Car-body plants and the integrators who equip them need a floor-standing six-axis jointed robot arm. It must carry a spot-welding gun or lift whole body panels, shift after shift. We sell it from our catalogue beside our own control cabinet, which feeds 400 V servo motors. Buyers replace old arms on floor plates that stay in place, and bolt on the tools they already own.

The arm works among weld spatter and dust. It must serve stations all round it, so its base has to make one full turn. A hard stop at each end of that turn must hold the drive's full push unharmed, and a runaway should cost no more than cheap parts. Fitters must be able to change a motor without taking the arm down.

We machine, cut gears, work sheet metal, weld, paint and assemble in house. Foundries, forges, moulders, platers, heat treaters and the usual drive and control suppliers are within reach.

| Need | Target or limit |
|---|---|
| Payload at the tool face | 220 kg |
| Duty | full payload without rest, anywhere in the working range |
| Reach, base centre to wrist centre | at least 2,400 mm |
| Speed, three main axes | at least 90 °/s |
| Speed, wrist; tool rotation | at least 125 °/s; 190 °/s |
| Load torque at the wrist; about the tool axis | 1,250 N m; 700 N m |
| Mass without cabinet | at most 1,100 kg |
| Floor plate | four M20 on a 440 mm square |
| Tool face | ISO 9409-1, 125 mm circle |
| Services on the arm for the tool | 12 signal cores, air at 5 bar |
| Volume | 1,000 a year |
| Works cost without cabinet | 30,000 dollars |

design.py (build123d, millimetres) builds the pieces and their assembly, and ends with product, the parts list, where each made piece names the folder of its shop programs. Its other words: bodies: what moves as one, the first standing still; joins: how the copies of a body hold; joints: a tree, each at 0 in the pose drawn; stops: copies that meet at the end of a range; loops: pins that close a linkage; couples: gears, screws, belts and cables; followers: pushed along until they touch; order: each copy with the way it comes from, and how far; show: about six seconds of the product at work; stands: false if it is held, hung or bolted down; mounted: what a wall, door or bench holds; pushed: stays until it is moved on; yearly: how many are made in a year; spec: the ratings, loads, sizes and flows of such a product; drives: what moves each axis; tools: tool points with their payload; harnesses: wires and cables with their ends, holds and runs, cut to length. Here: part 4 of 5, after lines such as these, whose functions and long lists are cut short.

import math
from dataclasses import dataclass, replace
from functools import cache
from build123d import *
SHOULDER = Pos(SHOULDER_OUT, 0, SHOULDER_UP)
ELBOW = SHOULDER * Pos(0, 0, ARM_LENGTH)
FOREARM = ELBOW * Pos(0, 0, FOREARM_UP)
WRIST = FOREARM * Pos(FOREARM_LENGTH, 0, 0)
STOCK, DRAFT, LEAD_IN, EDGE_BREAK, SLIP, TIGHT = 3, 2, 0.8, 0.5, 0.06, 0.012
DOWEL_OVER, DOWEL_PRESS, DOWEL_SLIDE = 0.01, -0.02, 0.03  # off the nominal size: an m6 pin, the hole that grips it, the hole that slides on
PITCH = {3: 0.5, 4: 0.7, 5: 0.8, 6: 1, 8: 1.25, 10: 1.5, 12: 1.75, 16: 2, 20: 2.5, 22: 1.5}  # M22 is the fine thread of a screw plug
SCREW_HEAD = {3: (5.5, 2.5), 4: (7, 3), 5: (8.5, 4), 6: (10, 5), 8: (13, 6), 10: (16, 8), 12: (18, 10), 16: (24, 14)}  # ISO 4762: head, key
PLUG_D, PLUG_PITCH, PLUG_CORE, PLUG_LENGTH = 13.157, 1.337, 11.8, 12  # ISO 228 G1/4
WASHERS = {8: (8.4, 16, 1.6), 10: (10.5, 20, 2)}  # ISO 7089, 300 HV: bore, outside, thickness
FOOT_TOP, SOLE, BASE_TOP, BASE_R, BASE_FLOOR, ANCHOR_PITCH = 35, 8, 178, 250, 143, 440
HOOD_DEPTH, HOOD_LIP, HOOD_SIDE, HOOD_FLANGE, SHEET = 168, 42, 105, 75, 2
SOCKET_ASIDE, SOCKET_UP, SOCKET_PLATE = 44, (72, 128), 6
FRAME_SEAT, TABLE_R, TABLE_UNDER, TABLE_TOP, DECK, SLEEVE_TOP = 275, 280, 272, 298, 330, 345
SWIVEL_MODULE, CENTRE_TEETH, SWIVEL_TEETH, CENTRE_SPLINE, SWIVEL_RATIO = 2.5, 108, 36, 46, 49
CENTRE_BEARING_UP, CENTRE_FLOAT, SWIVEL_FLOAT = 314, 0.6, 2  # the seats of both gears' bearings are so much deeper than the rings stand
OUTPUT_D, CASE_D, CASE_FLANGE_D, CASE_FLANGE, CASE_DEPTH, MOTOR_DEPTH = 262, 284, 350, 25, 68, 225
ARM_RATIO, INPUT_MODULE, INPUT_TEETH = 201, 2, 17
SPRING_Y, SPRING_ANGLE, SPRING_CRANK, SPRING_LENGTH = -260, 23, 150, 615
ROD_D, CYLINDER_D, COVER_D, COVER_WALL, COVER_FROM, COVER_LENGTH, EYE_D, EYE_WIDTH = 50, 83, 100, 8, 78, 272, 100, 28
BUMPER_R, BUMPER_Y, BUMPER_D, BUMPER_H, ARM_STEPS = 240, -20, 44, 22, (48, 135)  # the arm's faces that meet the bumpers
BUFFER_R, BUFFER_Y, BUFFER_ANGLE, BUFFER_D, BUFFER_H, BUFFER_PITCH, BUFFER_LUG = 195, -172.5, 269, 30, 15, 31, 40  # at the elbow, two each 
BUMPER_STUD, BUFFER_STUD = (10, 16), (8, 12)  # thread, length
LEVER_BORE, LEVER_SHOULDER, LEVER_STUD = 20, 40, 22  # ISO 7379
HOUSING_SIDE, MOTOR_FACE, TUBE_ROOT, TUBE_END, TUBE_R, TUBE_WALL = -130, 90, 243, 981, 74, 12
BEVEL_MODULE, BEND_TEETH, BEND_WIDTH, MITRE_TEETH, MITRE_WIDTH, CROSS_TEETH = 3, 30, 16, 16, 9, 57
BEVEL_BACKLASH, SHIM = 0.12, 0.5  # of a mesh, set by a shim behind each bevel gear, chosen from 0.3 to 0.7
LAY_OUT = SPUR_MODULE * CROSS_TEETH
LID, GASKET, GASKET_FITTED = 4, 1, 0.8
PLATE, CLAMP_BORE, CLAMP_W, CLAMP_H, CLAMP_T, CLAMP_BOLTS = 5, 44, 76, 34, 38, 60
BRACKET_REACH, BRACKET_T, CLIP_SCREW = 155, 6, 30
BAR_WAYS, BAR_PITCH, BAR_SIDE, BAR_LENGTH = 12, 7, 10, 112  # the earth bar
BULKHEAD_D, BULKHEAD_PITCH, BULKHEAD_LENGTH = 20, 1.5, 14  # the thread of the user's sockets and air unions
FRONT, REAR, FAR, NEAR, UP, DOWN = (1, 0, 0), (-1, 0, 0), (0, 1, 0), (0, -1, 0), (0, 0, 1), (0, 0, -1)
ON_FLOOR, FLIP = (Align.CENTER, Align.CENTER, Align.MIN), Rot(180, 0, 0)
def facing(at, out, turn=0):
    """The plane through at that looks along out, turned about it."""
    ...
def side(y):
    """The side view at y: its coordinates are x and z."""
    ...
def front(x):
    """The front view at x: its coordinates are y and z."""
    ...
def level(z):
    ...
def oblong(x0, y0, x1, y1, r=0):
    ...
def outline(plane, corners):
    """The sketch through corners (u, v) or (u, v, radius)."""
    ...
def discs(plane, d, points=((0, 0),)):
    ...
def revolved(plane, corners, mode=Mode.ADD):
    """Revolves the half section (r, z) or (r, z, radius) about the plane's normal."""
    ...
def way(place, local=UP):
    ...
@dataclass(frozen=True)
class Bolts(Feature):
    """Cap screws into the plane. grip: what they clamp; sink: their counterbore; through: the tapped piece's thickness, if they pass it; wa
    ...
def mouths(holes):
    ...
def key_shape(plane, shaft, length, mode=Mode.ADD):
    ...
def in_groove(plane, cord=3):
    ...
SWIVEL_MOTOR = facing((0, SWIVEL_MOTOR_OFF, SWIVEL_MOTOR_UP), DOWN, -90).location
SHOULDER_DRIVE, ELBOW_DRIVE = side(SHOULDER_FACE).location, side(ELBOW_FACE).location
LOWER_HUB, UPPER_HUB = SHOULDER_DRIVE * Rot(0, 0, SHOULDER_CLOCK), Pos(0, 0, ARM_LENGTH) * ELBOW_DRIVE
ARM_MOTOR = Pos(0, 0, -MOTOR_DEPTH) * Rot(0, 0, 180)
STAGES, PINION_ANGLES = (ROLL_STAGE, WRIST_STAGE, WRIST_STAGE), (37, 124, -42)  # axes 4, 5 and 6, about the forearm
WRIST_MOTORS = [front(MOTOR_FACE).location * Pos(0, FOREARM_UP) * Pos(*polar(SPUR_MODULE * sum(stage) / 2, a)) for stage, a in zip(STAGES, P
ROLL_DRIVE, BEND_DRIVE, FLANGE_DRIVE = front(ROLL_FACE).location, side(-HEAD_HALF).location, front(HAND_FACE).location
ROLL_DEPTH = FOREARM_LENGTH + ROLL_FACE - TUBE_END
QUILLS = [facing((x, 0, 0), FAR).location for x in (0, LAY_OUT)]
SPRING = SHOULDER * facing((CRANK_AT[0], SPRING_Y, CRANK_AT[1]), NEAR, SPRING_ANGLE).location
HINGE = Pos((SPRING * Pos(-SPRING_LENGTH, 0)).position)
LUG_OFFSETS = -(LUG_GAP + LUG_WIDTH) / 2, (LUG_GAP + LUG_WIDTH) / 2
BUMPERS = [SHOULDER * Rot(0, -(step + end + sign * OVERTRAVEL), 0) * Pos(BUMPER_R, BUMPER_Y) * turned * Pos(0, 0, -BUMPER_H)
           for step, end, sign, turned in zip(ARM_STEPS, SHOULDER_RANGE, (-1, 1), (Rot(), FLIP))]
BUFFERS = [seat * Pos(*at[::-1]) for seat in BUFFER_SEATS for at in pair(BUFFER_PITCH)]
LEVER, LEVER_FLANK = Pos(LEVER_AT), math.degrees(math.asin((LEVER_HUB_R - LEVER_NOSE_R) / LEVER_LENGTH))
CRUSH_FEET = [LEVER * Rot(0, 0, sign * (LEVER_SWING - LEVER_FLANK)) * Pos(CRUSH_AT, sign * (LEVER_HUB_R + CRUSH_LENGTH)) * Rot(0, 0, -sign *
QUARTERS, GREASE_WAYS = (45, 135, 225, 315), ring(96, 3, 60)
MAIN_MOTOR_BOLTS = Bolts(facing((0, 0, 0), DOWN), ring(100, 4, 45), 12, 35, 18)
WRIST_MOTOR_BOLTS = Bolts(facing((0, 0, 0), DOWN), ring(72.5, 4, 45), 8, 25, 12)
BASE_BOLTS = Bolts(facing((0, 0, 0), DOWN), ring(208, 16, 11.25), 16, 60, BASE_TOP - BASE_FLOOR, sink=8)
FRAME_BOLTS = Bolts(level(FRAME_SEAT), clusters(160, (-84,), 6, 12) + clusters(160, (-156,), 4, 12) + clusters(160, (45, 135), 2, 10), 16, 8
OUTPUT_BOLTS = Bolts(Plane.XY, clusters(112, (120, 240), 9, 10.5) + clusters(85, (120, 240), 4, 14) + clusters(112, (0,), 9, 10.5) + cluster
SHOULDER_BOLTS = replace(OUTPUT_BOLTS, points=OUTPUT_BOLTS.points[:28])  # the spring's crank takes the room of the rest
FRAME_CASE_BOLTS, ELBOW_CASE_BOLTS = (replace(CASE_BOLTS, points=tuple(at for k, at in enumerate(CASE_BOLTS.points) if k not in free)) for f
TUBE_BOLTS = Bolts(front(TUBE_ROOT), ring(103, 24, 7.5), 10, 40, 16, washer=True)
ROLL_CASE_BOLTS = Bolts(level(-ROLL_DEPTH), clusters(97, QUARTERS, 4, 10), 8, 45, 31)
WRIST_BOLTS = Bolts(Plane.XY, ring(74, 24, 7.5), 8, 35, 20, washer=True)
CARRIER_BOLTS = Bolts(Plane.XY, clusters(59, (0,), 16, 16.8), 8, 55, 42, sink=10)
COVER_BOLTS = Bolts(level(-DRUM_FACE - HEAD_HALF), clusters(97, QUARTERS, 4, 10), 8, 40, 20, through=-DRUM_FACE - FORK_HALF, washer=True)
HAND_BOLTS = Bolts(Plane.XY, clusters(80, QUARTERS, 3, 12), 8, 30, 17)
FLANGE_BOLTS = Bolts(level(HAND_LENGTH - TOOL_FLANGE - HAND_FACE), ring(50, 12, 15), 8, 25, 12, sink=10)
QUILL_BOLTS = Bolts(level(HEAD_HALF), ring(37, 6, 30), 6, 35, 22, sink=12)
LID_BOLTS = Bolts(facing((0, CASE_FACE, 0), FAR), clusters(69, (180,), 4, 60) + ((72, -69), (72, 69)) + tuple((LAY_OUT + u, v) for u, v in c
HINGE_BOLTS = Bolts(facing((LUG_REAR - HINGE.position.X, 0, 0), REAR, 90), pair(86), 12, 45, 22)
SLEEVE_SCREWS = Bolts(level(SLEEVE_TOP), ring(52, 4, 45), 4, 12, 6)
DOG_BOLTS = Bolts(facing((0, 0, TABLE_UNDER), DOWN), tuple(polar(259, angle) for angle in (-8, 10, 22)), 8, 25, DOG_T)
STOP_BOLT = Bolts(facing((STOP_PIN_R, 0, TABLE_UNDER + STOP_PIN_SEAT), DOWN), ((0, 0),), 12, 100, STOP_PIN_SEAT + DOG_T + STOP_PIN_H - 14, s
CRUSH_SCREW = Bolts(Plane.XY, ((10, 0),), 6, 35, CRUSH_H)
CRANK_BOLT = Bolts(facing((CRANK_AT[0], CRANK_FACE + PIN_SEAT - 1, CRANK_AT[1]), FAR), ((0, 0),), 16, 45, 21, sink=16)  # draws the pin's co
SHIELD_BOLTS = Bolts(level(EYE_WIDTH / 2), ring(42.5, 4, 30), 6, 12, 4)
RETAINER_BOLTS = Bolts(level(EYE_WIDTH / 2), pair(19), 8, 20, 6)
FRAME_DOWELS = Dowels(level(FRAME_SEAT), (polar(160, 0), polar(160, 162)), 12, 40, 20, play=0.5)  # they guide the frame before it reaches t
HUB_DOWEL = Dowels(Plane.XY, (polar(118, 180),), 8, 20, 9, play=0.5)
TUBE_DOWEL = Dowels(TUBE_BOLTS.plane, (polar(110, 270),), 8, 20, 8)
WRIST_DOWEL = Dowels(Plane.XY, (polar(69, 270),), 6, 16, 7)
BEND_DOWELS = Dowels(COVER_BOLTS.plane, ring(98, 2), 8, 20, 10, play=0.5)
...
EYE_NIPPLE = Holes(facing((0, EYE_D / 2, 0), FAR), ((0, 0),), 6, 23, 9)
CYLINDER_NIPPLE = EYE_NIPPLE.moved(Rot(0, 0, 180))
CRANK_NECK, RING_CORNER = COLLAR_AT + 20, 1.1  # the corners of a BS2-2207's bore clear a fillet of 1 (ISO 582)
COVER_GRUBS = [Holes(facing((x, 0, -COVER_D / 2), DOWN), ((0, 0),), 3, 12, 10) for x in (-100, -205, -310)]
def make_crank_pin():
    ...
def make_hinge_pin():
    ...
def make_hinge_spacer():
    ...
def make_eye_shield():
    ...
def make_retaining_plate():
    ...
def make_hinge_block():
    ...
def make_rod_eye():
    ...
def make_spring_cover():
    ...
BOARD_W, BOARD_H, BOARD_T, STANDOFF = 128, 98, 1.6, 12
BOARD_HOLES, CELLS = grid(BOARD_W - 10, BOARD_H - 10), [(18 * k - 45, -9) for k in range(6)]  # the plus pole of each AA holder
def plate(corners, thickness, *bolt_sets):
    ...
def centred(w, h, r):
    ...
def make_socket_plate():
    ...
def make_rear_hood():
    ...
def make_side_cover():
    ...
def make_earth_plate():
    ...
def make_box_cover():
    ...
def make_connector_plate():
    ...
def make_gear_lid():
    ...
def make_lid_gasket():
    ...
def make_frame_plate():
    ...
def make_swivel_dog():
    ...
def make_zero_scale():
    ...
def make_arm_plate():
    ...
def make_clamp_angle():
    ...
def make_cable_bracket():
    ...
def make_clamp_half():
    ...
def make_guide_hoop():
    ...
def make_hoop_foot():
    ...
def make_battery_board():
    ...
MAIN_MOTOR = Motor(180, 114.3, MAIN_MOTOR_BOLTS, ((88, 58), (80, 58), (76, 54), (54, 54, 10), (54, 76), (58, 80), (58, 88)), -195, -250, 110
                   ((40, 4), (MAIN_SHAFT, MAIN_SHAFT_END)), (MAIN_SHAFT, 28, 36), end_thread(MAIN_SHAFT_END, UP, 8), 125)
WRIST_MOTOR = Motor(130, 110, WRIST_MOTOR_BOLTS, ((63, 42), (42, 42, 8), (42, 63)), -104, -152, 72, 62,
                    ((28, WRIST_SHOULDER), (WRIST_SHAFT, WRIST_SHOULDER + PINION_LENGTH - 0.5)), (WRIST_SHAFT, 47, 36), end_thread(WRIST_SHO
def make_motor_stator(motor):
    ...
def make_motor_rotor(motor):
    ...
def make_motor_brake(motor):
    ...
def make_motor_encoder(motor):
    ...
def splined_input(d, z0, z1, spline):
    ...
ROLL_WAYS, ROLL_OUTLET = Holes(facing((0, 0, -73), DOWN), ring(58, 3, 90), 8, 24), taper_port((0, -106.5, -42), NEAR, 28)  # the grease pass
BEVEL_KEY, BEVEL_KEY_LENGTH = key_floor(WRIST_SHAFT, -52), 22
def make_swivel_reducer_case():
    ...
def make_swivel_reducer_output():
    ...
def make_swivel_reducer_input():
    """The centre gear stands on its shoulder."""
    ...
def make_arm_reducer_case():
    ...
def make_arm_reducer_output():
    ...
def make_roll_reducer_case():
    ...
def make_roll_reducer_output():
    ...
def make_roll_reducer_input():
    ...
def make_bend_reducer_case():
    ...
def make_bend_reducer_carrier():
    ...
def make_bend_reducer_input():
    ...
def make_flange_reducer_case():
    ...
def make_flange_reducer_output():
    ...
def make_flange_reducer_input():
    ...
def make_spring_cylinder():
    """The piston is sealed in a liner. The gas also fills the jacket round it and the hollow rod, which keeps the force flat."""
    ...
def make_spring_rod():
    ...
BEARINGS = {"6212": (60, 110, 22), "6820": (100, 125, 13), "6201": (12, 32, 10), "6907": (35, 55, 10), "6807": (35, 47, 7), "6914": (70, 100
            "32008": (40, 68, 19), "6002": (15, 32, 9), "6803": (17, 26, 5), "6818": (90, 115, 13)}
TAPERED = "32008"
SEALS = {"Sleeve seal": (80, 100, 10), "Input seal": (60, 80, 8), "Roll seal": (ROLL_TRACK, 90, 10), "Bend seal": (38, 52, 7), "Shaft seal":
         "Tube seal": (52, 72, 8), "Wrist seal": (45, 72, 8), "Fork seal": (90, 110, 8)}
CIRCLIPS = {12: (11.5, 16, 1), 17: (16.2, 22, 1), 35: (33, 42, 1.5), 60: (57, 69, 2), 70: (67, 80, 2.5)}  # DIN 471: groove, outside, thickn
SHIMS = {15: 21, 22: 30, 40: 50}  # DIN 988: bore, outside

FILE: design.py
@cache
def make_bearing_ring(name, outer):
    """The outer ring carries the row of balls or rollers."""
    bore, outside, width = BEARINGS[name]
    depth, gap, cone = (outside - bore) / 2, 0.02 * outer, 1.4 * (name == TAPERED)
    land, track, shield = bore / 2 + 0.3 * depth, bore / 2 + 0.2 * depth, outside / 2 - 0.3 * depth
    race = [(land + gap, 0.3 * width + gap), (track + gap - cone, 0.3 * width + gap), (track + gap, 0.7 * width - gap), (land + gap, 0.7 * width - gap)]
    with BuildPart() as bearing:
        if outer:
            revolved(Plane.XY, [(outside / 2, 0), (shield, 0), (shield, 0.15 * width), *race, (shield, 0.85 * width), (shield, width), (outside / 2, width)])
        else:
            revolved(Plane.XY, [(bore / 2, 0), (land, 0), *race, (land, width), (bore / 2, width)])
    return bearing.part


@cache
def make_spherical_ring(outer):
    """Sealed spherical roller bearing BS2-2207, 85 kN static; the outer ring carries rollers and seals. Swung 30 degrees each way ten times a minute under 50 kN, it lasts 30,000 h."""
    race = math.hypot(INNER_FACE, EYE_WIDTH) / 2
    with BuildPart() as bearing:
        Cylinder(EYE_BORE / 2, EYE_WIDTH)
        Sphere(race + 0.02 * outer, mode=Mode.SUBTRACT if outer else Mode.INTERSECT)
        Hole(PIN_D / 2)
        if outer:
            for out in (UP, DOWN):
                extrude(discs(facing((0, 0, 0), out).offset(EYE_WIDTH / 2), OUTER_FACE), -1, mode=Mode.SUBTRACT)
        else:
            fillet(bearing.faces().filter_by(GeomType.CYLINDER).edges().filter_by(GeomType.CIRCLE), RING_CORNER)
    return bearing.part

@cache
def make_seal(name):
    """DIN 3760 A; the garter spring faces the grease, at +z."""
    bore, outside, w = SEALS[name]
    r, h = bore / 2, (outside - bore) / 2
    case = [(0.93, 0), (1, 0.1), (1, 0.9), (0.93, 1), (0.76, 1), (0.72, 0.95), (0.72, 0.28)]
    lip = [(0.3, 0.28), (0.25, 0.42), (0.3, 0.56), (0.3, 0.76), (0.36, 0.8), (0.36, 0.88), (0.3, 0.95), (0.23, 0.95), (0, 0.72), (0.205, 0.28), (0.22, 0)]
    with BuildPart() as seal:
        with BuildSketch(Plane.XZ):
            with BuildLine():
                Polyline(*[(r + a * h, b * w) for a, b in case], *[(r + a * w, b * w) for a, b in lip], close=True)
            make_face()
            with Locations((r + 0.34 * w, 0.66 * w)):
                Circle(0.07 * w)
        revolve(axis=Axis.Z)
    return seal.part


@cache
def make_o_ring(bore, cord=3):
    with BuildPart() as o_ring:
        Torus((bore + cord) / 2, cord / 2)
    return o_ring.part


@cache
def make_circlip(size):
    groove, outside, thickness = CIRCLIPS[size]
    with BuildPart() as clip:
        revolved(Plane.XY, oblong(groove / 2, 0, outside / 2, thickness))
        extrude(outline(Plane.XY, oblong(-size / 10, -outside, size / 10, 0)), thickness, mode=Mode.SUBTRACT)
    return clip.part


@cache
def make_washer(bore, outside, thickness):
    with BuildPart() as washer:
        revolved(Plane.XY, oblong(bore / 2, 0, outside / 2, thickness))
    return washer.part


def make_bevel_key():
    with BuildPart() as key:
        key_shape(Plane.XY, WRIST_SHAFT, BEVEL_KEY_LENGTH)
    return key.part


def hexagon(plane, across):
    with BuildSketch(plane) as sketch:
        RegularPolygon(across / 2, 6, major_radius=False)
    return sketch.sketch


@cache
def make_screw(size, length):
    head, key = SCREW_HEAD[size]
    with BuildPart() as screw:
        revolved(Plane.XY, [(0, -length), (size / 2, -length), (size / 2, 0), (head / 2, 0), (head / 2, 0.9 * size), (head / 2 - 0.1 * size, size), (0, size)])
        extrude(hexagon(level(size), key), -0.55 * size, mode=Mode.SUBTRACT)
    return screw.part


def make_grub_screw(d, length, key):
    with BuildPart() as screw:
        extrude(discs(Plane.XY, d), -length)
        extrude(hexagon(Plane.XY, key), -0.4 * length, mode=Mode.SUBTRACT)
    return screw.part


def make_grease_nipple():
    with BuildPart() as nipple:
        revolved(Plane.XY, [(0, -6), (3, -6), (3, 3), (2.2, 5.5), (3.25, 7.5), (2, 10), (0, 10)])
        extrude(hexagon(Plane.XY, 7), 3)
    return nipple.part


def make_plug(d, collar):
    with BuildPart() as plug:
        revolved(Plane.XY, [(0, -PLUG_LENGTH), (d / 2, -PLUG_LENGTH), (d / 2, 0), (collar / 2, 0), (collar / 2, 3), (0, 3)])
        extrude(hexagon(level(3), 6), -7, mode=Mode.SUBTRACT)
    return plug.part


BLANKING_L, BLANKING_COLLAR, BLANKING_C, BLANKING_S, BLANKING_SOCKET = 14, 27, 4, 10, 7.5  # DIN 908
BLANKING_PITCH = PITCH[LOCK_THREAD]


def make_blanking_plug():
    with BuildPart() as plug:
        Cylinder(LOCK_THREAD / 2, BLANKING_L, align=(Align.CENTER, Align.CENTER, Align.MAX))
        chamfer(plug.edges().group_by(Axis.Z)[0], 0.7 * BLANKING_PITCH)
        with BuildSketch():  # the undercut where the thread runs out
            Circle(LOCK_THREAD / 2 + 1)
            Circle(LOCK_THREAD / 2 - 0.8 * BLANKING_PITCH, mode=Mode.SUBTRACT)
        extrude(amount=-1.5 * BLANKING_PITCH, mode=Mode.SUBTRACT)
        Cylinder(BLANKING_COLLAR / 2, BLANKING_C, align=(Align.CENTER, Align.CENTER, Align.MIN))
        chamfer(plug.edges().group_by(Axis.Z)[-1], 0.5)
        with BuildSketch(Plane.XY.offset(BLANKING_C)):
            RegularPolygon(BLANKING_S / 2, 6, major_radius=False)
        extrude(amount=-BLANKING_SOCKET, mode=Mode.SUBTRACT)
    return plug.part


def make_lock_nut():
    with BuildPart() as nut:
        revolved(Plane.XY, [(20, 0), (29, 0), (29, 7), (25, 9), (20, 9)])
        with PolarLocations(29, 4, 45):
            Box(5, 6, 20, mode=Mode.SUBTRACT)
        extrude(hexagon(facing((29, 0, NUT_GRUB), FRONT), 2.5), -3, mode=Mode.SUBTRACT)
    return nut.part


def make_bumper(d, height, stud, length):
    with BuildPart() as bumper:
        revolved(Plane.XY, [(0, -length), (stud / 2, -length), (stud / 2, 0), (d / 2, 0), (d / 2, height, round(d / 11)), (0, height)])
    return bumper.part


@cache
def make_dowel(d, length):
    r = (d + DOWEL_OVER) / 2
    with BuildPart() as pin:
        revolved(Plane.XY, [(0, 0), (0.446 * d, 0), (r, 0.2 * d), (r, length, 0.08 * d), (0, length)])
    return pin.part


def make_shoulder_screw():
    r, stud, head = (LEVER_BORE - SLIP) / 2, LEVER_THREAD.d / 2, LEVER_SHOULDER
    with BuildPart() as screw:
        revolved(Plane.XY, [(0, -LEVER_STUD), (stud, -LEVER_STUD), (stud, 0), (r, 0), (r, head), (15, head), (15, head + 14, 1), (0, head + 14)])
        extrude(hexagon(level(head + 14), 10), -9, mode=Mode.SUBTRACT)
    return screw.part


def make_bulkhead(barrel, height, bore, depth):
    """A socket or union that a nut holds in a plate."""
    with BuildPart() as body:
        extrude(discs(Plane.XY, BULKHEAD_D), -BULKHEAD_LENGTH)
        extrude(hexagon(Plane.XY, 27), 5)
        extrude(discs(Plane.XY, barrel), height)
        extrude(discs(level(height), bore), -depth, mode=Mode.SUBTRACT)
    return body.part


def make_panel_nut():
    with BuildPart() as nut:
        extrude(hexagon(Plane.XY, 24), 4)
        Hole(BULKHEAD_D / 2)
    return nut.part


def make_standoff():
    with BuildPart() as standoff:
        extrude(hexagon(Plane.XY, 5.5), STANDOFF)
        Hole(1.5)
    return standoff.part


def make_socket():
    with BuildPart() as socket:
        plate(centred(140, 43, 4), SOCKET_SCREWS.grip, SOCKET_SCREWS)
        extrude(outline(Plane.XY, centred(120, 43, 5)), 29)
        extrude(outline(Plane.XY, centred(111, 34, 3)), -18)
        extrude(outline(level(29), centred(112, 35, 3)), -14, mode=Mode.SUBTRACT)
    return socket.part


def make_earth_bar():
    ways = [BAR_PITCH * (k - (BAR_WAYS - 1) / 2) for k in range(BAR_WAYS)]
    heads = side(-BAR_SIDE / 2 - 4)
    with BuildPart() as bar:
        plate(centred(BAR_LENGTH, BAR_SIDE, 0), BAR_SIDE, BAR_SCREWS)
        extrude(discs(Plane.XY, 5.2, [(x, 0) for x in ways]), BAR_SIDE, mode=Mode.SUBTRACT)
        extrude(discs(heads, 6, [(x, BAR_SIDE / 2) for x in ways]), -4)
        extrude(outline(Plane(heads.location * Pos(0, BAR_SIDE / 2)), centred(BAR_LENGTH, 1, 0)), -1.2, mode=Mode.SUBTRACT)
    return bar.part


def clip_eye(d):
    return Pos(CLIP_SCREW, 0, d / 2 + 2)


@cache
def make_p_clip(d):
    eye = Plane(clip_eye(d) * side(0).location)
    with BuildPart() as clip:
        plate(oblong(-8, -10, CLIP_SCREW, 10), CLIP_SCREWS.grip, CLIP_SCREWS)
        extrude(discs(eye, d + 3.8), 10, both=True)
        extrude(discs(eye, d), 10, both=True, mode=Mode.SUBTRACT)
    return clip.part


# ---------------------------------------------------------------- places in the robot

def meshed(toward, wheel, pinion):
    """How far a pinion is turned so that its teeth enter the gaps of a wheel."""
    return Rot(0, 0, toward + 180 + (180 + toward * wheel) / pinion)


def on_end(place, size, length):
    return Bolts(Plane(place), ((0, 0),), size, length, 0)


SWIVEL_REDUCER = Pos(0, 0, BASE_TOP)
ARM_CASES, ARM_OUTPUTS = [SHOULDER * SHOULDER_DRIVE, ELBOW * ELBOW_DRIVE], [SHOULDER * LOWER_HUB, SHOULDER * UPPER_HUB]
ROLL_REDUCER, BEND_REDUCER, FLANGE_REDUCER = WRIST * ROLL_DRIVE, WRIST * BEND_DRIVE, WRIST * FLANGE_DRIVE
BIG_MOTORS, SMALL_MOTORS = [SWIVEL_MOTOR, *[case * ARM_MOTOR for case in ARM_CASES]], [ELBOW * place for place in WRIST_MOTORS]
BIG_ROTORS = [SWIVEL_MOTOR * Rot(0, 0, 180 / SWIVEL_TEETH), *BIG_MOTORS[1:]]
SMALL_ROTORS = [motor * meshed(angle, *teeth) for motor, angle, teeth in zip(SMALL_MOTORS, PINION_ANGLES, STAGES)]
PINION_ENDS = [rotor * Pos(0, 0, WRIST_SHOULDER + PINION_LENGTH) for rotor in SMALL_ROTORS]
ALONG_FOREARM, ALONG_WRIST = FOREARM * front(0).location, WRIST * front(0).location
CROSS_TURN = 180 / MITRE_TEETH
CROSS_SHAFTS = [WRIST * quill * Rot(0, 0, angle) for quill, angle in zip(QUILLS, (CROSS_TURN, -CROSS_TURN))]
BEND_INPUT, FLANGE_INPUT = WRIST * facing((0, 0, 0), FAR, 180 / BEND_TEETH).location, WRIST * facing((LAY_OUT, 0, 0), REAR).location
MITRES = [ALONG_WRIST, *[place * FLIP for place in CROSS_SHAFTS], FLANGE_INPUT]
SMALL_ENDS = [place * Pos(0, 0, -MITRE_FACE) for place in MITRES] + [place * Pos(0, 0, SPUR_END) for place in CROSS_SHAFTS]
KEEPERS = [bolts.moved(ALONG_FOREARM) for bolts in (WHEEL_KEEPERS, NOSE_KEEPERS)]
LARGE_ENDS = [*PINION_ENDS, BEND_INPUT * Pos(0, 0, -BEND_FACE)]
HINGE_AXLE = HINGE * side(0).location
HINGE_BLOCKS = [HINGE * Pos(0, LUG_OFFSETS[0], 0), HINGE * Pos(0, LUG_OFFSETS[1], 0) * FLIP]
SHIELDS = [SPRING, SPRING * Rot(0, 0, 60) * FLIP]
ARM_PLATES, ANGLES = [SHOULDER * LOWER_PLATE, SHOULDER * UPPER_PLATE], [REAR_ANGLE, ELBOW * ELBOW_ANGLE]
CLAMPS = [ANGLES[0] * ANGLE_CLAMP, FRAME_PLATE * FRAME_CLAMP, *[place * ARM_CLAMP for place in ARM_PLATES], ANGLES[1] * ANGLE_CLAMP]
BRACKETS = [BASE_BRACKET, FRAME_BRACKET, ELBOW * ELBOW_BRACKET]
EARTH_POINTS = [BASE_EARTH, FRAME_EARTH, SHOULDER * ARM_EARTH, ELBOW * HOUSING_EARTH]
USER_SOCKETS, AIR_UNIONS = ([SOCKET_PANEL * Pos(*low, SOCKET_PLATE), ELBOW * USER_PLATE * Pos(*high) * FLIP] for low, high in zip(BASE_BULKHEADS, ELBOW_BULKHEADS))
PANEL_NUTS = [places[k] * FLIP * Pos(0, 0, wall) for k, wall in enumerate((SOCKET_PLATE, USER_SCREWS.grip)) for places in (USER_SOCKETS, AIR_UNIONS)]
TRUNK_D, BRANCH_D, USER_D = 40, 32, 15
TRUNK_CLIPS = [BRACKETS[0] * BRACKET_CLIP, BRACKETS[1] * BRACKET_CLIP * Rot(0, 0, 90)]
BRANCH_CLIPS = [*[SHOULDER * place for place in ARM_CLIPS], BRACKETS[2] * BRACKET_CLIP * Rot(0, 0, 180)]
LINE_CLIPS = [ELBOW * place for place in USER_CLIPS]
SCALES = [BASE_SCALE, TABLE_SCALE, FRAME_SCALE, *[SHOULDER * place for place in ARM_SCALES], ELBOW * HOUSING_SCALE, *[WRIST * place for place in (WRIST_SCALE, NECK_SCALE, HAND_SCALE)]]
BOARD = SIDE_COVER * Pos(0, 0, -STANDOFF) * Rot(0, 180, 0)
GREASE_PLUGS = [link * mouth for link, sets in ((SHOULDER, HUB_PORTS), (ELBOW, [BOX_PORT]), (FOREARM, [TUBE_PORT]), (WRIST, [HAND_PORTS]), (BEND_REDUCER, COVER_PORTS)) for holes in sets for mouth in mouths(holes)]
TAPER_PLUGS = [link * port.plane.location for link, sets in ((Pos(), [BASE_PORT, DECK_PORT]), (ELBOW, GEAR_PORTS), (ROLL_REDUCER, [ROLL_OUTLET]), (WRIST, HEAD_PORTS + CASE_PORTS)) for port in sets]
BEARING_PLACES = {
    "6212": [BIG_ROTORS[0] * Pos(0, 0, SWIVEL_BEARING_AT)], "6820": [Pos(0, 0, CENTRE_BEARING_UP)], "6201": [ALONG_FOREARM * Pos(0, 0, GEAR_WALL - 10)],
    "6907": [ALONG_FOREARM * Pos(0, 0, BEND_BEARINGS[0])], "6807": [ALONG_FOREARM * Pos(0, 0, BEND_BEARINGS[1])],
    "6914": [ALONG_FOREARM * Pos(0, 0, TUBE_NOSE + z) for z in (0, 16)], "32008": [ALONG_WRIST * Pos(0, 0, -77), ALONG_WRIST * Pos(0, 0, -97) * FLIP],
    "6002": [ALONG_WRIST * Pos(0, 0, -49), *[place * Pos(0, 0, z) for place in CROSS_SHAFTS for z in (MITRE_BACK, 71)]],
    "6803": [ALONG_WRIST * Pos(0, 0, -162), *[ALONG_FOREARM * Pos(0, 0, z) for z in FLANGE_BEARINGS]], "6818": [CROSS_SHAFTS[0] * Pos(0, 0, CASE_FLOOR - 13)]}
O_RINGS = {  # bore: the faces in whose grooves they lie
    385: [SWIVEL_REDUCER * FLIP], 290: [Pos(0, 0, FRAME_SEAT)], 295: [case * Pos(0, 0, -CASE_DEPTH) * FLIP for case in ARM_CASES],
    125: BIG_MOTORS + ARM_OUTPUTS, 18: [output * Pos(*at) for output in ARM_OUTPUTS for at in GREASE_WAYS], 115: SMALL_MOTORS,
    165: [ROLL_REDUCER * Pos(0, 0, -ROLL_DEPTH) * FLIP], 120: [ROLL_REDUCER], 132: [BEND_REDUCER * FLIP],
    175: [BEND_REDUCER * COVER_BOLTS.plane.location * FLIP, BEND_REDUCER * Pos(0, 0, COVER_SEAT), ALONG_FOREARM * Pos(0, 0, TUBE_ROOT)],
    143: [FLANGE_REDUCER * FLIP], 70: [FLANGE_REDUCER * FLANGE_BOLTS.plane.location]}
SCREWS = {  # grade 12.9, on degreased faces; all but those of the earth lugs, bar and plate go in with medium threadlocker
    "Base bolt": [BASE_BOLTS.moved(SWIVEL_REDUCER)], "Frame bolt": [FRAME_BOLTS], "Sleeve screw": [SLEEVE_SCREWS], "Dog bolt": [DOG_BOLTS], "Stop bolt": [STOP_BOLT], "Crank bolt": [CRANK_BOLT.moved(SHOULDER)],
    "Crush tube screw": [CRUSH_SCREW.moved(foot) for foot in CRUSH_FEET], "Earth bar screw": [BAR_SCREWS.moved(EARTH_BAR)],
    "Case bolt": [FRAME_CASE_BOLTS.moved(ARM_CASES[0]), ELBOW_CASE_BOLTS.moved(ARM_CASES[1])], "Hub bolt": [SHOULDER_BOLTS.moved(ARM_OUTPUTS[0]), OUTPUT_BOLTS.moved(ARM_OUTPUTS[1])],
    "Main motor bolt": [MAIN_MOTOR_BOLTS.moved(place) for place in BIG_MOTORS], "Wrist motor bolt": [WRIST_MOTOR_BOLTS.moved(place) for place in SMALL_MOTORS],
    "Swivel gear bolt": [on_end(BIG_ROTORS[0] * Pos(0, 0, 68), 8, 30)], "Input gear bolt": [on_end(place * Pos(0, 0, INPUT_GEAR_TEETH.end), 8, 110) for place in BIG_ROTORS[1:]],
    "Pinion screw": [on_end(place * Pos(0, 0, 3), 6, 16) for place in LARGE_ENDS], "Mitre screw": [on_end(place * Pos(0, 0, 2), 5, 12) for place in SMALL_ENDS],
    "Keeper screw": KEEPERS, "Tube bolt": [TUBE_BOLTS.moved(FOREARM)], "Roll case bolt": [ROLL_CASE_BOLTS.moved(ROLL_REDUCER)], "Wrist bolt": [WRIST_BOLTS.moved(ROLL_REDUCER)],
    "Carrier bolt": [CARRIER_BOLTS.moved(BEND_REDUCER)], "Cover bolt": [COVER_BOLTS.moved(BEND_REDUCER)], "Hand bolt": [HAND_BOLTS.moved(FLANGE_REDUCER)],
    "Flange bolt": [FLANGE_BOLTS.moved(FLANGE_REDUCER)], "Quill bolt": [QUILL_BOLTS.moved(WRIST * place) for place in QUILLS], "Lid screw": [LID_BOLTS.moved(WRIST)],
    "Hinge bolt": [HINGE_BOLTS.moved(place) for place in HINGE_BLOCKS], "Shield screw": [SHIELD_BOLTS.moved(place) for place in SHIELDS], "Retainer bolt": [RETAINER_BOLTS.moved(SPRING)],
    "Panel screw": [PANEL_SCREWS.moved(SOCKET_PANEL), HOOD_SCREWS.moved(SOCKET_PANEL)], "Socket screw": [SOCKET_SCREWS.moved(SOCKET_PANEL * place) for place in SOCKETS],
    "Cover screw": [SIDE_SCREWS.moved(SIDE_COVER), BOX_SCREWS.moved(ELBOW * BOX_COVER)], "Earth screw": [EARTH_SCREW.moved(place) for place in EARTH_POINTS],
    "Plate screw": [EARTH_SCREWS.moved(EARTH_PLATE), USER_SCREWS.moved(ELBOW * USER_PLATE), BASE_BRACKET_SCREWS], "Frame plate screw": [FRAME_PLATE_SCREWS.moved(FRAME_PLATE)],
    "Arm plate screw": [ARM_PLATE_SCREWS.moved(place) for place in ARM_PLATES], "Angle screw": [ANGLE_SCREWS.moved(place) for place in ANGLES],
    "Clamp screw": [CLAMP_SCREWS.moved(place) for place in CLAMPS], "Bracket screw": [BRACKET_SCREWS.moved(place) for place in BRACKETS[1:]] + [USER_CLIP_SCREW.moved(ELBOW * USER_PLATE)],
    "Clip screw": [CLIP_SCREWS.moved(place) for place in TRUNK_CLIPS + BRANCH_CLIPS + LINE_CLIPS[:1]], "Scale screw": [SCALE_SCREWS.moved(place) for place in SCALES], "Hoop bolt": [HOOP_SCREWS.moved(ELBOW)],
    "Board screw": [Bolts(Plane(place), BOARD_HOLES, 3, 6, grip) for place, grip in ((SIDE_COVER, SHEET), (BOARD, BOARD_T))]}
DOWELS = {  # with the copy into which each set is pressed
    "Frame dowel": {"Swivel reducer output-1": FRAME_DOWELS},
    "Link dowel": {"Arm reducer output-1": HUB_DOWEL.moved(ARM_OUTPUTS[0]), "Arm reducer output-2": HUB_DOWEL.moved(ARM_OUTPUTS[1]),
                   "Elbow housing-1": TUBE_DOWEL.moved(FOREARM), "Swinging housing-1": BEND_DOWELS.moved(BEND_REDUCER)},
    "Wrist dowel": {"Roll reducer output-1": WRIST_DOWEL.moved(ROLL_REDUCER), "Flange reducer output-1": FLANGE_DOWEL.moved(FLANGE_REDUCER)}}


def screws(name):
    return [place * make_screw(bolts.size, bolts.length) for bolts in SCREWS[name] for place in bolts.places]


def washers(name):
    return [seat * make_washer(*WASHERS[bolts.size]) for bolts in SCREWS[name] for seat in mouths(bolts.clear)]


def dowels(name):
    return [place * make_dowel(pins.d, pins.length) for pins in DOWELS[name].values() for place in pins.places]


def shims(bore, places, back):
    return each([place * Pos(0, 0, -back) for place in places], make_washer(bore + 0.1, SHIMS[bore], SHIM))


def bearing_rings(name, outer):
    return each(BEARING_PLACES[name], make_bearing_ring(name, outer))


def o_rings(bore):
    return each([in_groove(Plane(place)) for place in O_RINGS[bore]], make_o_ring(bore))


def each(places, piece):
    return [place * piece for place in places]


if __name__ == "__main__":
    assembly = Compound(children=[
        Location() * make_base(),  # Base-1
        SOCKET_PANEL * make_socket_plate(),  # Socket plate-1
        *each([SOCKET_PANEL * place for place in SOCKETS], make_socket()),  # Base socket
        HOOD * make_rear_hood(),  # Rear hood-1
        SIDE_COVER * make_side_cover(),  # Side cover-1
        EARTH_PLATE * make_earth_plate(),  # Earth plate-1
        EARTH_BAR * make_earth_bar(),  # Earth bar-1
        BOARD * make_battery_board(),  # Battery board-1
        *each([SIDE_COVER * Pos(u, v, -STANDOFF) for u, v in BOARD_HOLES], make_standoff()),  # Standoff
        SWIVEL_REDUCER * make_swivel_reducer_case(),  # Swivel reducer case-1
        SWIVEL_REDUCER * make_swivel_reducer_output(),  # Swivel reducer output-1
        SWIVEL_REDUCER * make_swivel_reducer_input(),  # Swivel reducer input-1
        Pos(0, 0, CENTRE_BEARING_UP) * make_centre_gear(),  # Centre gear-1
        BIG_ROTORS[0] * make_swivel_input_gear(),  # Swivel input gear-1
        Pos(0, 0, SLEEVE_TOP) * make_cable_sleeve(),  # Cable sleeve-1
        Pos(0, 0, BASE_FLOOR + 2) * make_seal("Sleeve seal"),  # Sleeve seal-1
        Pos(0, 0, SLEEVE_TOP - 8) * make_o_ring(75),  # O-ring 75-1
        Location() * make_turning_frame(),  # Turning frame-1
        Pos(0, 0, TABLE_UNDER - DOG_BOLTS.grip) * make_swivel_dog(),  # Swivel dog-1
        *each(mouths(STOP_BOLT), make_stop_pin()),  # Stop pin
        LEVER * make_stop_lever(),  # Stop lever-1
        LEVER_SEAT.plane.location * make_shoulder_screw(),  # Lever screw-1
        *each(CRUSH_FEET, make_crush_tube()),  # Crush tube
        *each(BUMPERS, make_bumper(BUMPER_D, BUMPER_H, *BUMPER_STUD)),  # Bumper
        *each([ELBOW * place for place in BUFFERS], make_bumper(BUFFER_D, BUFFER_H, *BUFFER_STUD)),  # Elbow bumper
        FRAME_PLATE * make_frame_plate(),  # Frame plate-1

        *each(BIG_MOTORS, make_motor_stator(MAIN_MOTOR)),  # Main motor stator
        *each(BIG_ROTORS, make_motor_rotor(MAIN_MOTOR)),  # Main motor rotor
        *each(BIG_MOTORS, make_motor_brake(MAIN_MOTOR)),  # Main motor brake
        *each(BIG_MOTORS, make_motor_encoder(MAIN_MOTOR)),  # Main motor encoder
        *each(ARM_CASES, make_arm_reducer_case()),  # Arm reducer case
        *each(ARM_OUTPUTS, make_arm_reducer_output()),  # Arm reducer output
        *each([case * Rot(0, 0, 180) for case in ARM_CASES], splined_input(56, -112, -73, (INPUT_MODULE, INPUT_TEETH))),  # Arm reducer input
        *each(BIG_ROTORS[1:], make_arm_input_gear()),  # Arm input gear
        *each([place * Pos(0, 0, 7) for place in BIG_MOTORS[1:]], make_seal("Input seal")),  # Input seal
        SHOULDER * make_lower_arm(),  # Lower arm-1
        *each([SHOULDER * bore.plane.location for bore in LOCK_BORES], make_blanking_plug()),  # Blanking plug
        *each(ARM_PLATES, make_arm_plate()),  # Arm plate
        SPRING * make_spring_cylinder(),  # Gas spring cylinder-1
        SPRING * make_spring_rod(),  # Gas spring rod-1
        SPRING * Pos(-SPRING_LENGTH, 0) * make_rod_eye(),  # Rod eye-1
        SPRING * Pos(0, 0, COVER_WALL - (COVER_D - CYLINDER_D) / 2) * make_spring_cover(),  # Spring cover-1
        *each([SPRING * holes.plane.offset(8 - (COVER_D - CYLINDER_D) / 2).location for holes in COVER_GRUBS], make_grub_screw(3, 8, 1.5)),  # Grub screw
        SPRING * make_crank_pin(),  # Crank pin-1
        *each(SHIELDS, make_eye_shield()),  # Eye shield
        SPRING * make_retaining_plate(),  # Retaining plate-1
        *each([SPRING, HINGE_AXLE], make_spherical_ring(False)),  # Spherical bearing inner
        *each([SPRING, HINGE_AXLE], make_spherical_ring(True)),  # Spherical bearing outer
        HINGE_AXLE * make_hinge_pin(),  # Hinge pin-1
        *each([HINGE_AXLE, HINGE_AXLE * FLIP], make_hinge_spacer()),  # Hinge spacer
        *each(HINGE_BLOCKS, make_hinge_block()),  # Hinge block
        ELBOW * make_elbow_housing(),  # Elbow housing-1
        ELBOW * BOX_COVER * make_box_cover(),  # Box cover-1
        ELBOW * USER_PLATE * make_connector_plate(),  # Connector plate-1
        *each(USER_SOCKETS, make_bulkhead(23, 24, 19, 14)),  # User socket
        *each(AIR_UNIONS, make_bulkhead(17, 16, 8, 16 + BULKHEAD_LENGTH)),  # Air union
        *each(PANEL_NUTS, make_panel_nut()),  # Panel nut
        ELBOW * make_guide_hoop(),  # Guide hoop-1
        *each([ELBOW * HOOP_SCREWS.plane.location * foot for foot in HOOP_FEET], make_hoop_foot()),  # Hoop foot
        *each(ANGLES, make_clamp_angle()),  # Clamp angle
        *each([place * Pos(0, 0, CLAMP_H) * turned for place in CLAMPS for turned in (FLIP, Rot())], make_clamp_half()),  # Clamp half
        *each(SMALL_MOTORS, make_motor_stator(WRIST_MOTOR)),  # Wrist motor stator
        *each(SMALL_ROTORS, make_motor_rotor(WRIST_MOTOR)),  # Wrist motor rotor
        *each(SMALL_MOTORS, make_motor_brake(WRIST_MOTOR)),  # Wrist motor brake
        *each(SMALL_MOTORS, make_motor_encoder(WRIST_MOTOR)),  # Wrist motor encoder
        SMALL_ROTORS[0] * Pos(0, 0, WRIST_SHOULDER) * make_roll_pinion(),  # Roll pinion-1
        *each([PINION_ENDS[1] * FLIP, SMALL_ROTORS[2] * Pos(0, 0, WRIST_SHOULDER)], make_wrist_pinion()),  # Wrist pinion
        ALONG_FOREARM * make_roll_wheel(),  # Roll wheel-1
        ALONG_FOREARM * make_bend_wheel(),  # Bend wheel-1
        ALONG_FOREARM * make_flange_wheel(),  # Flange wheel-1
        ALONG_FOREARM * make_roll_tube(),  # Roll tube-1
        ALONG_FOREARM * make_bend_tube(),  # Bend tube-1
        ALONG_FOREARM * Pos(0, 0, ROLL_RING) * make_o_ring(48, 2),  # O-ring 48-1
        ALONG_FOREARM * Pos(0, 0, BEND_RING) * make_o_ring(32, 2),  # O-ring 32-1
        ALONG_FOREARM * make_flange_shaft(),  # Flange shaft-1
        ALONG_FOREARM * Pos(0, 0, TUBE_SEAL_AT) * make_seal("Tube seal"),  # Tube seal-1
        ALONG_FOREARM * Pos(0, 0, TUBE_NOSE + 50) * FLIP * make_seal("Roll seal"),  # Roll seal-1
        ALONG_FOREARM * Pos(0, 0, 193) * FLIP * make_seal("Bend seal"),  # Bend seal-1
        ALONG_FOREARM * Pos(0, 0, 145) * FLIP * make_seal("Shaft seal"),  # Shaft seal-1
        ALONG_FOREARM * Pos(0, 0, TUBE_NOSE + 32) * make_circlip(70),  # Circlip 70-1
        ALONG_FOREARM * Pos(0, 0, 141.5) * make_circlip(35),  # Circlip 35-1
        *each([place * Pos(0, 0, z) for place, z in zip(BEARING_PLACES["6803"], (-1, -1, 5))], make_circlip(17)),  # Circlip 17
        BEARING_PLACES["6201"][0] * FLIP * make_circlip(12),  # Circlip 12-1
        BEARING_PLACES["6212"][0] * FLIP * make_circlip(60),  # Circlip 60-1
        FOREARM * make_forearm_tube(),  # Forearm tube-1
        ROLL_REDUCER * make_roll_reducer_case(),  # Roll reducer case-1
        ROLL_REDUCER * make_roll_reducer_output(),  # Roll reducer output-1
        ROLL_REDUCER * make_roll_reducer_input(),  # Roll reducer input-1
        WRIST * make_wrist_body(),  # Wrist body-1
        ALONG_WRIST * make_bearing_cartridge(),  # Bearing cartridge-1
        ALONG_WRIST * Pos(0, 0, CARTRIDGE_MOUTH) * make_seal("Wrist seal"),  # Wrist seal-1
        ALONG_WRIST * Pos(0, 0, NUT_AT) * make_lock_nut(),  # Lock nut-1
        ALONG_WRIST * make_bend_coupling(),  # Bend coupling-1
        ALONG_WRIST * make_flange_coupling(),  # Flange coupling-1
        ALONG_WRIST * make_bend_bevel_shaft(),  # Bend bevel shaft-1
        BEND_INPUT * make_bend_bevel_wheel(),  # Bend bevel wheel-1
        BEND_INPUT * BEVEL_KEY.location * make_bevel_key(),  # Bevel key-1
        *shims(40, [ALONG_WRIST], HEAD_BACK),  # Shim 40
        *shims(22, [BEND_INPUT], BEND_BACK),  # Shim 22
        *shims(15, MITRES, MITRE_BACK),  # Shim 15
        ALONG_WRIST * make_stub_shaft(),  # Stub shaft-1
        *each(MITRES, make_mitre_gear()),  # Mitre gear
        *each(CROSS_SHAFTS, make_cross_shaft()),  # Cross shaft
        *each(CROSS_SHAFTS, make_wrist_spur_gear()),  # Wrist spur gear
        *each([WRIST * place for place in QUILLS], make_bearing_quill()),  # Bearing quill
        *each(SMALL_ENDS + [seat for bolts in KEEPERS for seat in mouths(bolts)], make_washer(5.3, 20, 2)),  # Small end washer
        *each(LARGE_ENDS, make_washer(6.4, 28, 3)),  # Large end washer
        *each([seat * Pos(0, 0, EARTH_LUG) for seat in EARTH_POINTS], make_washer(6.4, 11, EARTH_WASHER)),  # Earth lock washer
        BEND_REDUCER * make_bend_reducer_case(),  # Bend reducer case-1
        BEND_REDUCER * make_bend_reducer_carrier(),  # Bend reducer carrier-1
        BEND_INPUT * make_bend_reducer_input(),  # Bend reducer input-1
        WRIST * make_swinging_housing(),  # Swinging housing-1
        WRIST * QUILLS[0] * Pos(0, 0, FORK_SEAL_AT) * make_seal("Fork seal"),  # Fork seal-1
        BEND_REDUCER * make_wrist_cover(),  # Wrist cover-1
        WRIST * LID_BOLTS.plane.location * make_lid_gasket(),  # Lid gasket-1
        WRIST * LID_BOLTS.plane.offset(GASKET_FITTED).location * make_gear_lid(),  # Gear lid-1
        FLANGE_REDUCER * make_flange_reducer_case(),  # Flange reducer case-1
        FLANGE_REDUCER * make_flange_reducer_output(),  # Flange reducer output-1
        FLANGE_INPUT * make_flange_reducer_input(),  # Flange reducer input-1
        FLANGE_REDUCER * FLANGE_BOLTS.plane.location * make_tool_flange(),  # Tool flange-1
        *each(SCALES, make_zero_scale()),  # Zero scale
        *each(GREASE_PLUGS, make_plug(PLUG_D, 18)),  # Grease plug
        *each(TAPER_PLUGS, make_grub_screw(PLUG_D, 10, 7)),  # Taper plug
        *each([SPRING * CYLINDER_NIPPLE.plane.location, SPRING * Pos(-SPRING_LENGTH, 0) * EYE_NIPPLE.plane.location], make_grease_nipple()),  # Grease nipple
        *each(BRACKETS, make_cable_bracket()),  # Cable bracket
        *each(TRUNK_CLIPS, make_p_clip(TRUNK_D)),  # Trunk clip
        *each(BRANCH_CLIPS, make_p_clip(BRANCH_D)),  # Branch clip
        *each(LINE_CLIPS, make_p_clip(USER_D)),  # Line clip
        *bearing_rings("6212", outer=False),  # Bearing 6212 inner
        *bearing_rings("6212", outer=True),  # Bearing 6212 outer
        *bearing_rings("6820", outer=False),  # Bearing 6820 inner
        *bearing_rings("6820", outer=True),  # Bearing 6820 outer
        *bearing_rings("6201", outer=False),  # Bearing 6201 inner
        *bearing_rings("6201", outer=True),  # Bearing 6201 outer
        *bearing_rings("6907", outer=False),  # Bearing 6907 inner
        *bearing_rings("6907", outer=True),  # Bearing 6907 outer
        *bearing_rings("6807", outer=False),  # Bearing 6807 inner
        *bearing_rings("6807", outer=True),  # Bearing 6807 outer
        *bearing_rings("6914", outer=False),  # Bearing 6914 inner
        *bearing_rings("6914", outer=True),  # Bearing 6914 outer
        *bearing_rings("32008", outer=False),  # Bearing 32008 inner
        *bearing_rings("32008", outer=True),  # Bearing 32008 outer
        *bearing_rings("6002", outer=False),  # Bearing 6002 inner
        *bearing_rings("6002", outer=True),  # Bearing 6002 outer
        *bearing_rings("6803", outer=False),  # Bearing 6803 inner
        *bearing_rings("6803", outer=True),  # Bearing 6803 outer
        *bearing_rings("6818", outer=False),  # Bearing 6818 inner
        *bearing_rings("6818", outer=True),  # Bearing 6818 outer
        *o_rings(385),  # O-ring 385
        *o_rings(290),  # O-ring 290
        *o_rings(295),  # O-ring 295
        *o_rings(175),  # O-ring 175
        *o_rings(165),  # O-ring 165
        *o_rings(143),  # O-ring 143
        *o_rings(125),  # O-ring 125
        *o_rings(120),  # O-ring 120
        *o_rings(115),  # O-ring 115
        *o_rings(132),  # O-ring 132
        *o_rings(70),  # O-ring 70
        *each([WRIST * place * Pos(0, 0, QUILL_RING) for place in QUILLS], make_o_ring(53)),  # O-ring 53
        *o_rings(18),  # O-ring 18
        *dowels("Frame dowel"),  # Frame dowel
        *dowels("Link dowel"),  # Link dowel
        *dowels("Wrist dowel"),  # Wrist dowel
        *washers("Tube bolt"),  # Tube washer
        *washers("Wrist bolt"),  # Wrist washer
        *washers("Cover bolt"),  # Cover washer
        *screws("Base bolt"),  # Base bolt
        *screws("Frame bolt"),  # Frame bolt
        *screws("Sleeve screw"),  # Sleeve screw
        *screws("Dog bolt"),  # Dog bolt
        *screws("Stop bolt"),  # Stop bolt
        *screws("Crush tube screw"),  # Crush tube screw
        *screws("Crank bolt"),  # Crank bolt
        *screws("Case bolt"),  # Case bolt
        *screws("Hub bolt"),  # Hub bolt
        *screws("Main motor bolt"),  # Main motor bolt
        *screws("Wrist motor bolt"),  # Wrist motor bolt
        *screws("Swivel gear bolt"),  # Swivel gear bolt
        *screws("Input gear bolt"),  # Input gear bolt
        *screws("Pinion screw"),  # Pinion screw
        *screws("Mitre screw"),  # Mitre screw
        *screws("Keeper screw"),  # Keeper screw
        *screws("Tube bolt"),  # Tube bolt
        *screws("Roll case bolt"),  # Roll case bolt
        *screws("Wrist bolt"),  # Wrist bolt
        *screws("Carrier bolt"),  # Carrier bolt
        *screws("Cover bolt"),  # Cover bolt
        *screws("Hand bolt"),  # Hand bolt
        *screws("Flange bolt"),  # Flange bolt
        *screws("Quill bolt"),  # Quill bolt
        *screws("Lid screw"),  # Lid screw
        *screws("Hinge bolt"),  # Hinge bolt
        *screws("Shield screw"),  # Shield screw
        *screws("Retainer bolt"),  # Retainer bolt
        *screws("Panel screw"),  # Panel screw
        *screws("Socket screw"),  # Socket screw
        *screws("Cover screw"),  # Cover screw
        *screws("Earth screw"),  # Earth screw
        *screws("Earth bar screw"),  # Earth bar screw
        *screws("Plate screw"),  # Plate screw
        *screws("Frame plate screw"),  # Frame plate screw
        *screws("Arm plate screw"),  # Arm plate screw
        *screws("Angle screw"),  # Angle screw
        *screws("Clamp screw"),  # Clamp screw
        *screws("Bracket screw"),  # Bracket screw
        *screws("Clip screw"),  # Clip screw
        *screws("Scale screw"),  # Scale screw
        *screws("Hoop bolt"),  # Hoop bolt
        *screws("Board screw"),  # Board screw
    ])


# ---------------------------------------------------------------- product

def copies(name, *numbers):
    return [f"{name}-{n}" for n in numbers]


def firsts(*names):
    return [f"{name}-1" for name in names]


def bolted(name, *sets):
    """The copies in these sets of a screw, or in all of them."""
    ends = [sum(len(bolts.points) for bolts in SCREWS[name][:k]) for k in range(len(SCREWS[name]) + 1)]
    return [f"{name}-{n + 1}" for k in sets or range(len(ends) - 1) for n in range(ends[k], ends[k + 1])]


def inner(name, n=1):
    return f"Bearing {name} inner-{n}"


def outer(name, n=1):
    return f"Bearing {name} outer-{n}"


def bearing(name, n=1):
    return [inner(name, n), outer(name, n)]


def motor_case(size, n):
    return [f"{size} motor {part}-{n}" for part in ("stator", "brake", "encoder")]


def reducer(name, n=1, output="output"):
    return [f"{name} reducer {part}-{n}" for part in ("case", output, "input")]


def clamp(k):
    return [*copies("Clamp half", 2 * k + 1, 2 * k + 2), *bolted("Clamp screw", k)]


def scales(*numbers):
    return [*copies("Zero scale", *numbers), *bolted("Scale screw", *[n - 1 for n in numbers])]


def small_end(n):
    return [f"Small end washer-{n}", f"Mitre screw-{n}"]


def large_end(n):
    return [f"Large end washer-{n}", f"Pinion screw-{n}"]


def earth(n):
    return [f"Earth lock washer-{n}", f"Earth screw-{n}"]


def keepers(k):
    first = len(SMALL_ENDS) + 3 * k + 1
    return [*copies("Small end washer", *range(first, first + 3)), *bolted("Keeper screw", k)]


def hub_rings(n):
    return [f"O-ring 125-{n + 3}", *copies("O-ring 18", 3 * n - 2, 3 * n - 1, 3 * n)]


def put(what, source=None, travel=80):
    """A step of the order; source is a direction, or a place along whose z the piece comes."""
    step = {"put": [what] if isinstance(what, str) else what}
    return step if source is None else {**step, "from": way(source) if isinstance(source, Location) else source, "travel": travel}


def stack(what, source, travel=80):
    return [put(one, source, travel) for one in what]


def tighten(name, k=0):
    bolts = SCREWS[name][k]
    return put(bolted(name, k), bolts.plane.location, bolts.length + bolts.sink + 12)


def washed(name):
    return [copy.replace("bolt", "washer") for copy in bolted(name)]


def tighten_round(name, travel):
    """Washers and bolts round a tube, which are laid in from above and below."""
    bolts = SCREWS[name][0]
    return [{"put": [copy for copy, (_, v) in zip(kind, bolts.points) if sign * v > 0], "path": [[travel, 0, 0], [0, 0, sign * 140]]} for kind in (washed(name), bolted(name)) for sign in (1, -1)]


def group(name, *work):
    return {"group": name, "steps": list(work)}


def taper_plugs(*numbers):
    return [put(f"Taper plug-{n}", TAPER_PLUGS[n - 1], 30) for n in numbers]


def fit_bulkheads(n):
    return [put([f"User socket-{n}", f"Air union-{n}"], AIR_UNIONS[n - 1], 20), put(copies("Panel nut", 2 * n - 1, 2 * n), AIR_UNIONS[n - 1] * FLIP, 20)]


def fit_earth(n):
    return stack(earth(n), EARTH_POINTS[n - 1], 20)


def fit_keepers(k):
    return stack([keepers(k)[:3], keepers(k)[3:]], REAR)


def fit_clamp(k, carrier, place, screw, n=0):
    return [group(f"clamp {k + 1}", put(carrier), *stack(clamp(k)[:2], CLAMPS[k]), tighten("Clamp screw", k)), put(f"@clamp {k + 1}", place, 120), tighten(screw, n)]


def fit_main_motor(n, *gear):
    place = BIG_MOTORS[n - 1]
    return [group(f"motor {n}", put([*motor_case("Main", n), f"Main motor rotor-{n}"]), *stack([f"O-ring 125-{n}", *gear], place, 170)),
            put(f"@motor {n}", place * FLIP, 260), tighten("Main motor bolt", n - 1)]


def fit_wrist_motor(n, pinion):
    return [group(f"motor {n + 3}", put([*motor_case("Wrist", n), f"Wrist motor rotor-{n}"]), *stack([f"O-ring 115-{n}", pinion, *large_end(n)], FRONT)),
            put(f"@motor {n + 3}", REAR, 160), tighten("Wrist motor bolt", n - 1)]


def fit_quill(n, *journal):
    return [group(f"quill {n}", put(f"Bearing quill-{n}"), *stack([*journal, f"O-ring 53-{n}"], NEAR), put(bearing("6002", 2 * n), NEAR), *stack([f"Cross shaft-{n}", bearing("6002", 2 * n + 1)], FAR, 100),
                  *stack([f"Shim 15-{n + 1}", f"Mitre gear-{n + 1}", *small_end(n + 1)], NEAR)),
            put(f"@quill {n}", FAR, 120), tighten("Quill bolt", n - 1)]


def stud_thread(d, length, pitch=None):
    return [{"male": True, "d": d, "pitch": pitch or PITCH[d], "from": [0, 0, 0], "to": [0, 0, -length]}]


def nut_thread(d, pitch, height):
    return [{"male": False, "d": d, "pitch": pitch, "from": [0, 0, 0], "to": [0, 0, height]}]


ORANGE, BLACK, GREY, PALE, OCHRE, YELLOW = "#e8730f paint", "#2b2b2b paint", "#8e8e8e paint", "#b4b8d4 paint", "#c47a08 paint", "#d6a01e paint"
IRON, ALLOY, GEAR_STEEL, TEMPERED, MILD, DC01 = "ductile iron", "aluminium A356", "case-hardening steel 16MnCr5", "alloy steel 42CrMo4", "mild steel S235", "steel DC01"
MADE = [
    ("cast iron", BLACK, ["Base"]), (IRON, ORANGE, ["Turning frame", "Lower arm", "Wrist body", "Swinging housing"]), (ALLOY, ORANGE, ["Elbow housing", "Forearm tube", "Wrist cover"]),
    (GEAR_STEEL, "steel", ["Centre gear", "Swivel input gear", "Roll pinion", "Wrist pinion", "Roll wheel", "Bend wheel", "Flange wheel", "Bend bevel shaft", "Bend bevel wheel", "Wrist spur gear",
                           "Arm input gear", "Mitre gear"]),
    (TEMPERED, "steel", ["Roll tube", "Bend tube", "Flange shaft", "Bend coupling", "Flange coupling", "Stub shaft", "Cross shaft", "Crank pin", "Hinge pin"]),
    (TEMPERED, OCHRE, ["Tool flange"]), ("steel C45", "steel", ["Bearing quill", "Bearing cartridge"]), (TEMPERED, ORANGE, ["Hinge block"]), (TEMPERED, "zinc steel", ["Rod eye"]),
    ("steel C45", "zinc steel", ["Cable sleeve", "Hinge spacer", "Eye shield", "Retaining plate"]), ("PVC", "black plastic", ["Spring cover"]),
    (DC01, PALE, ["Rear hood"]), (DC01, "#a8a8a8 paint", ["Side cover"]), (DC01, "#ececec paint", ["Box cover"]), (MILD, BLACK, ["Socket plate"]),
    (MILD, GREY, ["Arm plate", "Connector plate"]), (MILD, "#9a9cb2 paint", ["Frame plate", "Guide hoop", "Hoop foot"]), (MILD, YELLOW, ["Swivel dog"]), (MILD, ORANGE, ["Gear lid"]),
    (MILD, "zinc steel", ["Earth plate", "Clamp angle", "Cable bracket"]), ("stainless steel 304", "stainless steel", ["Zero scale"]),
    ("aluminium 6063-T6", "aluminium", ["Clamp half"]), ("FR4", "green", ["Battery board"]), ("rubber NBR", "black rubber", ["Lid gasket"]), (TEMPERED, YELLOW, ["Stop pin"]),
    ("wear steel 450 HB", BLACK, ["Stop lever"]), ("structural steel S355", "zinc steel", ["Crush tube"])]
MAIN_SERVO = "AC servo motor 400 V 5.9 kW, 28 N m at 2000 rpm, 3700 rpm at most, 180 flange, oil-tight at the shaft, with 24 V brake, safety-rated absolute encoder and winding thermistor"
WRIST_SERVO = "AC servo motor 400 V 2.5 kW, 12 N m at 2000 rpm, 4000 rpm at most, 130 flange, oil-tight at the shaft, with 24 V brake, absolute encoder and winding thermistor"
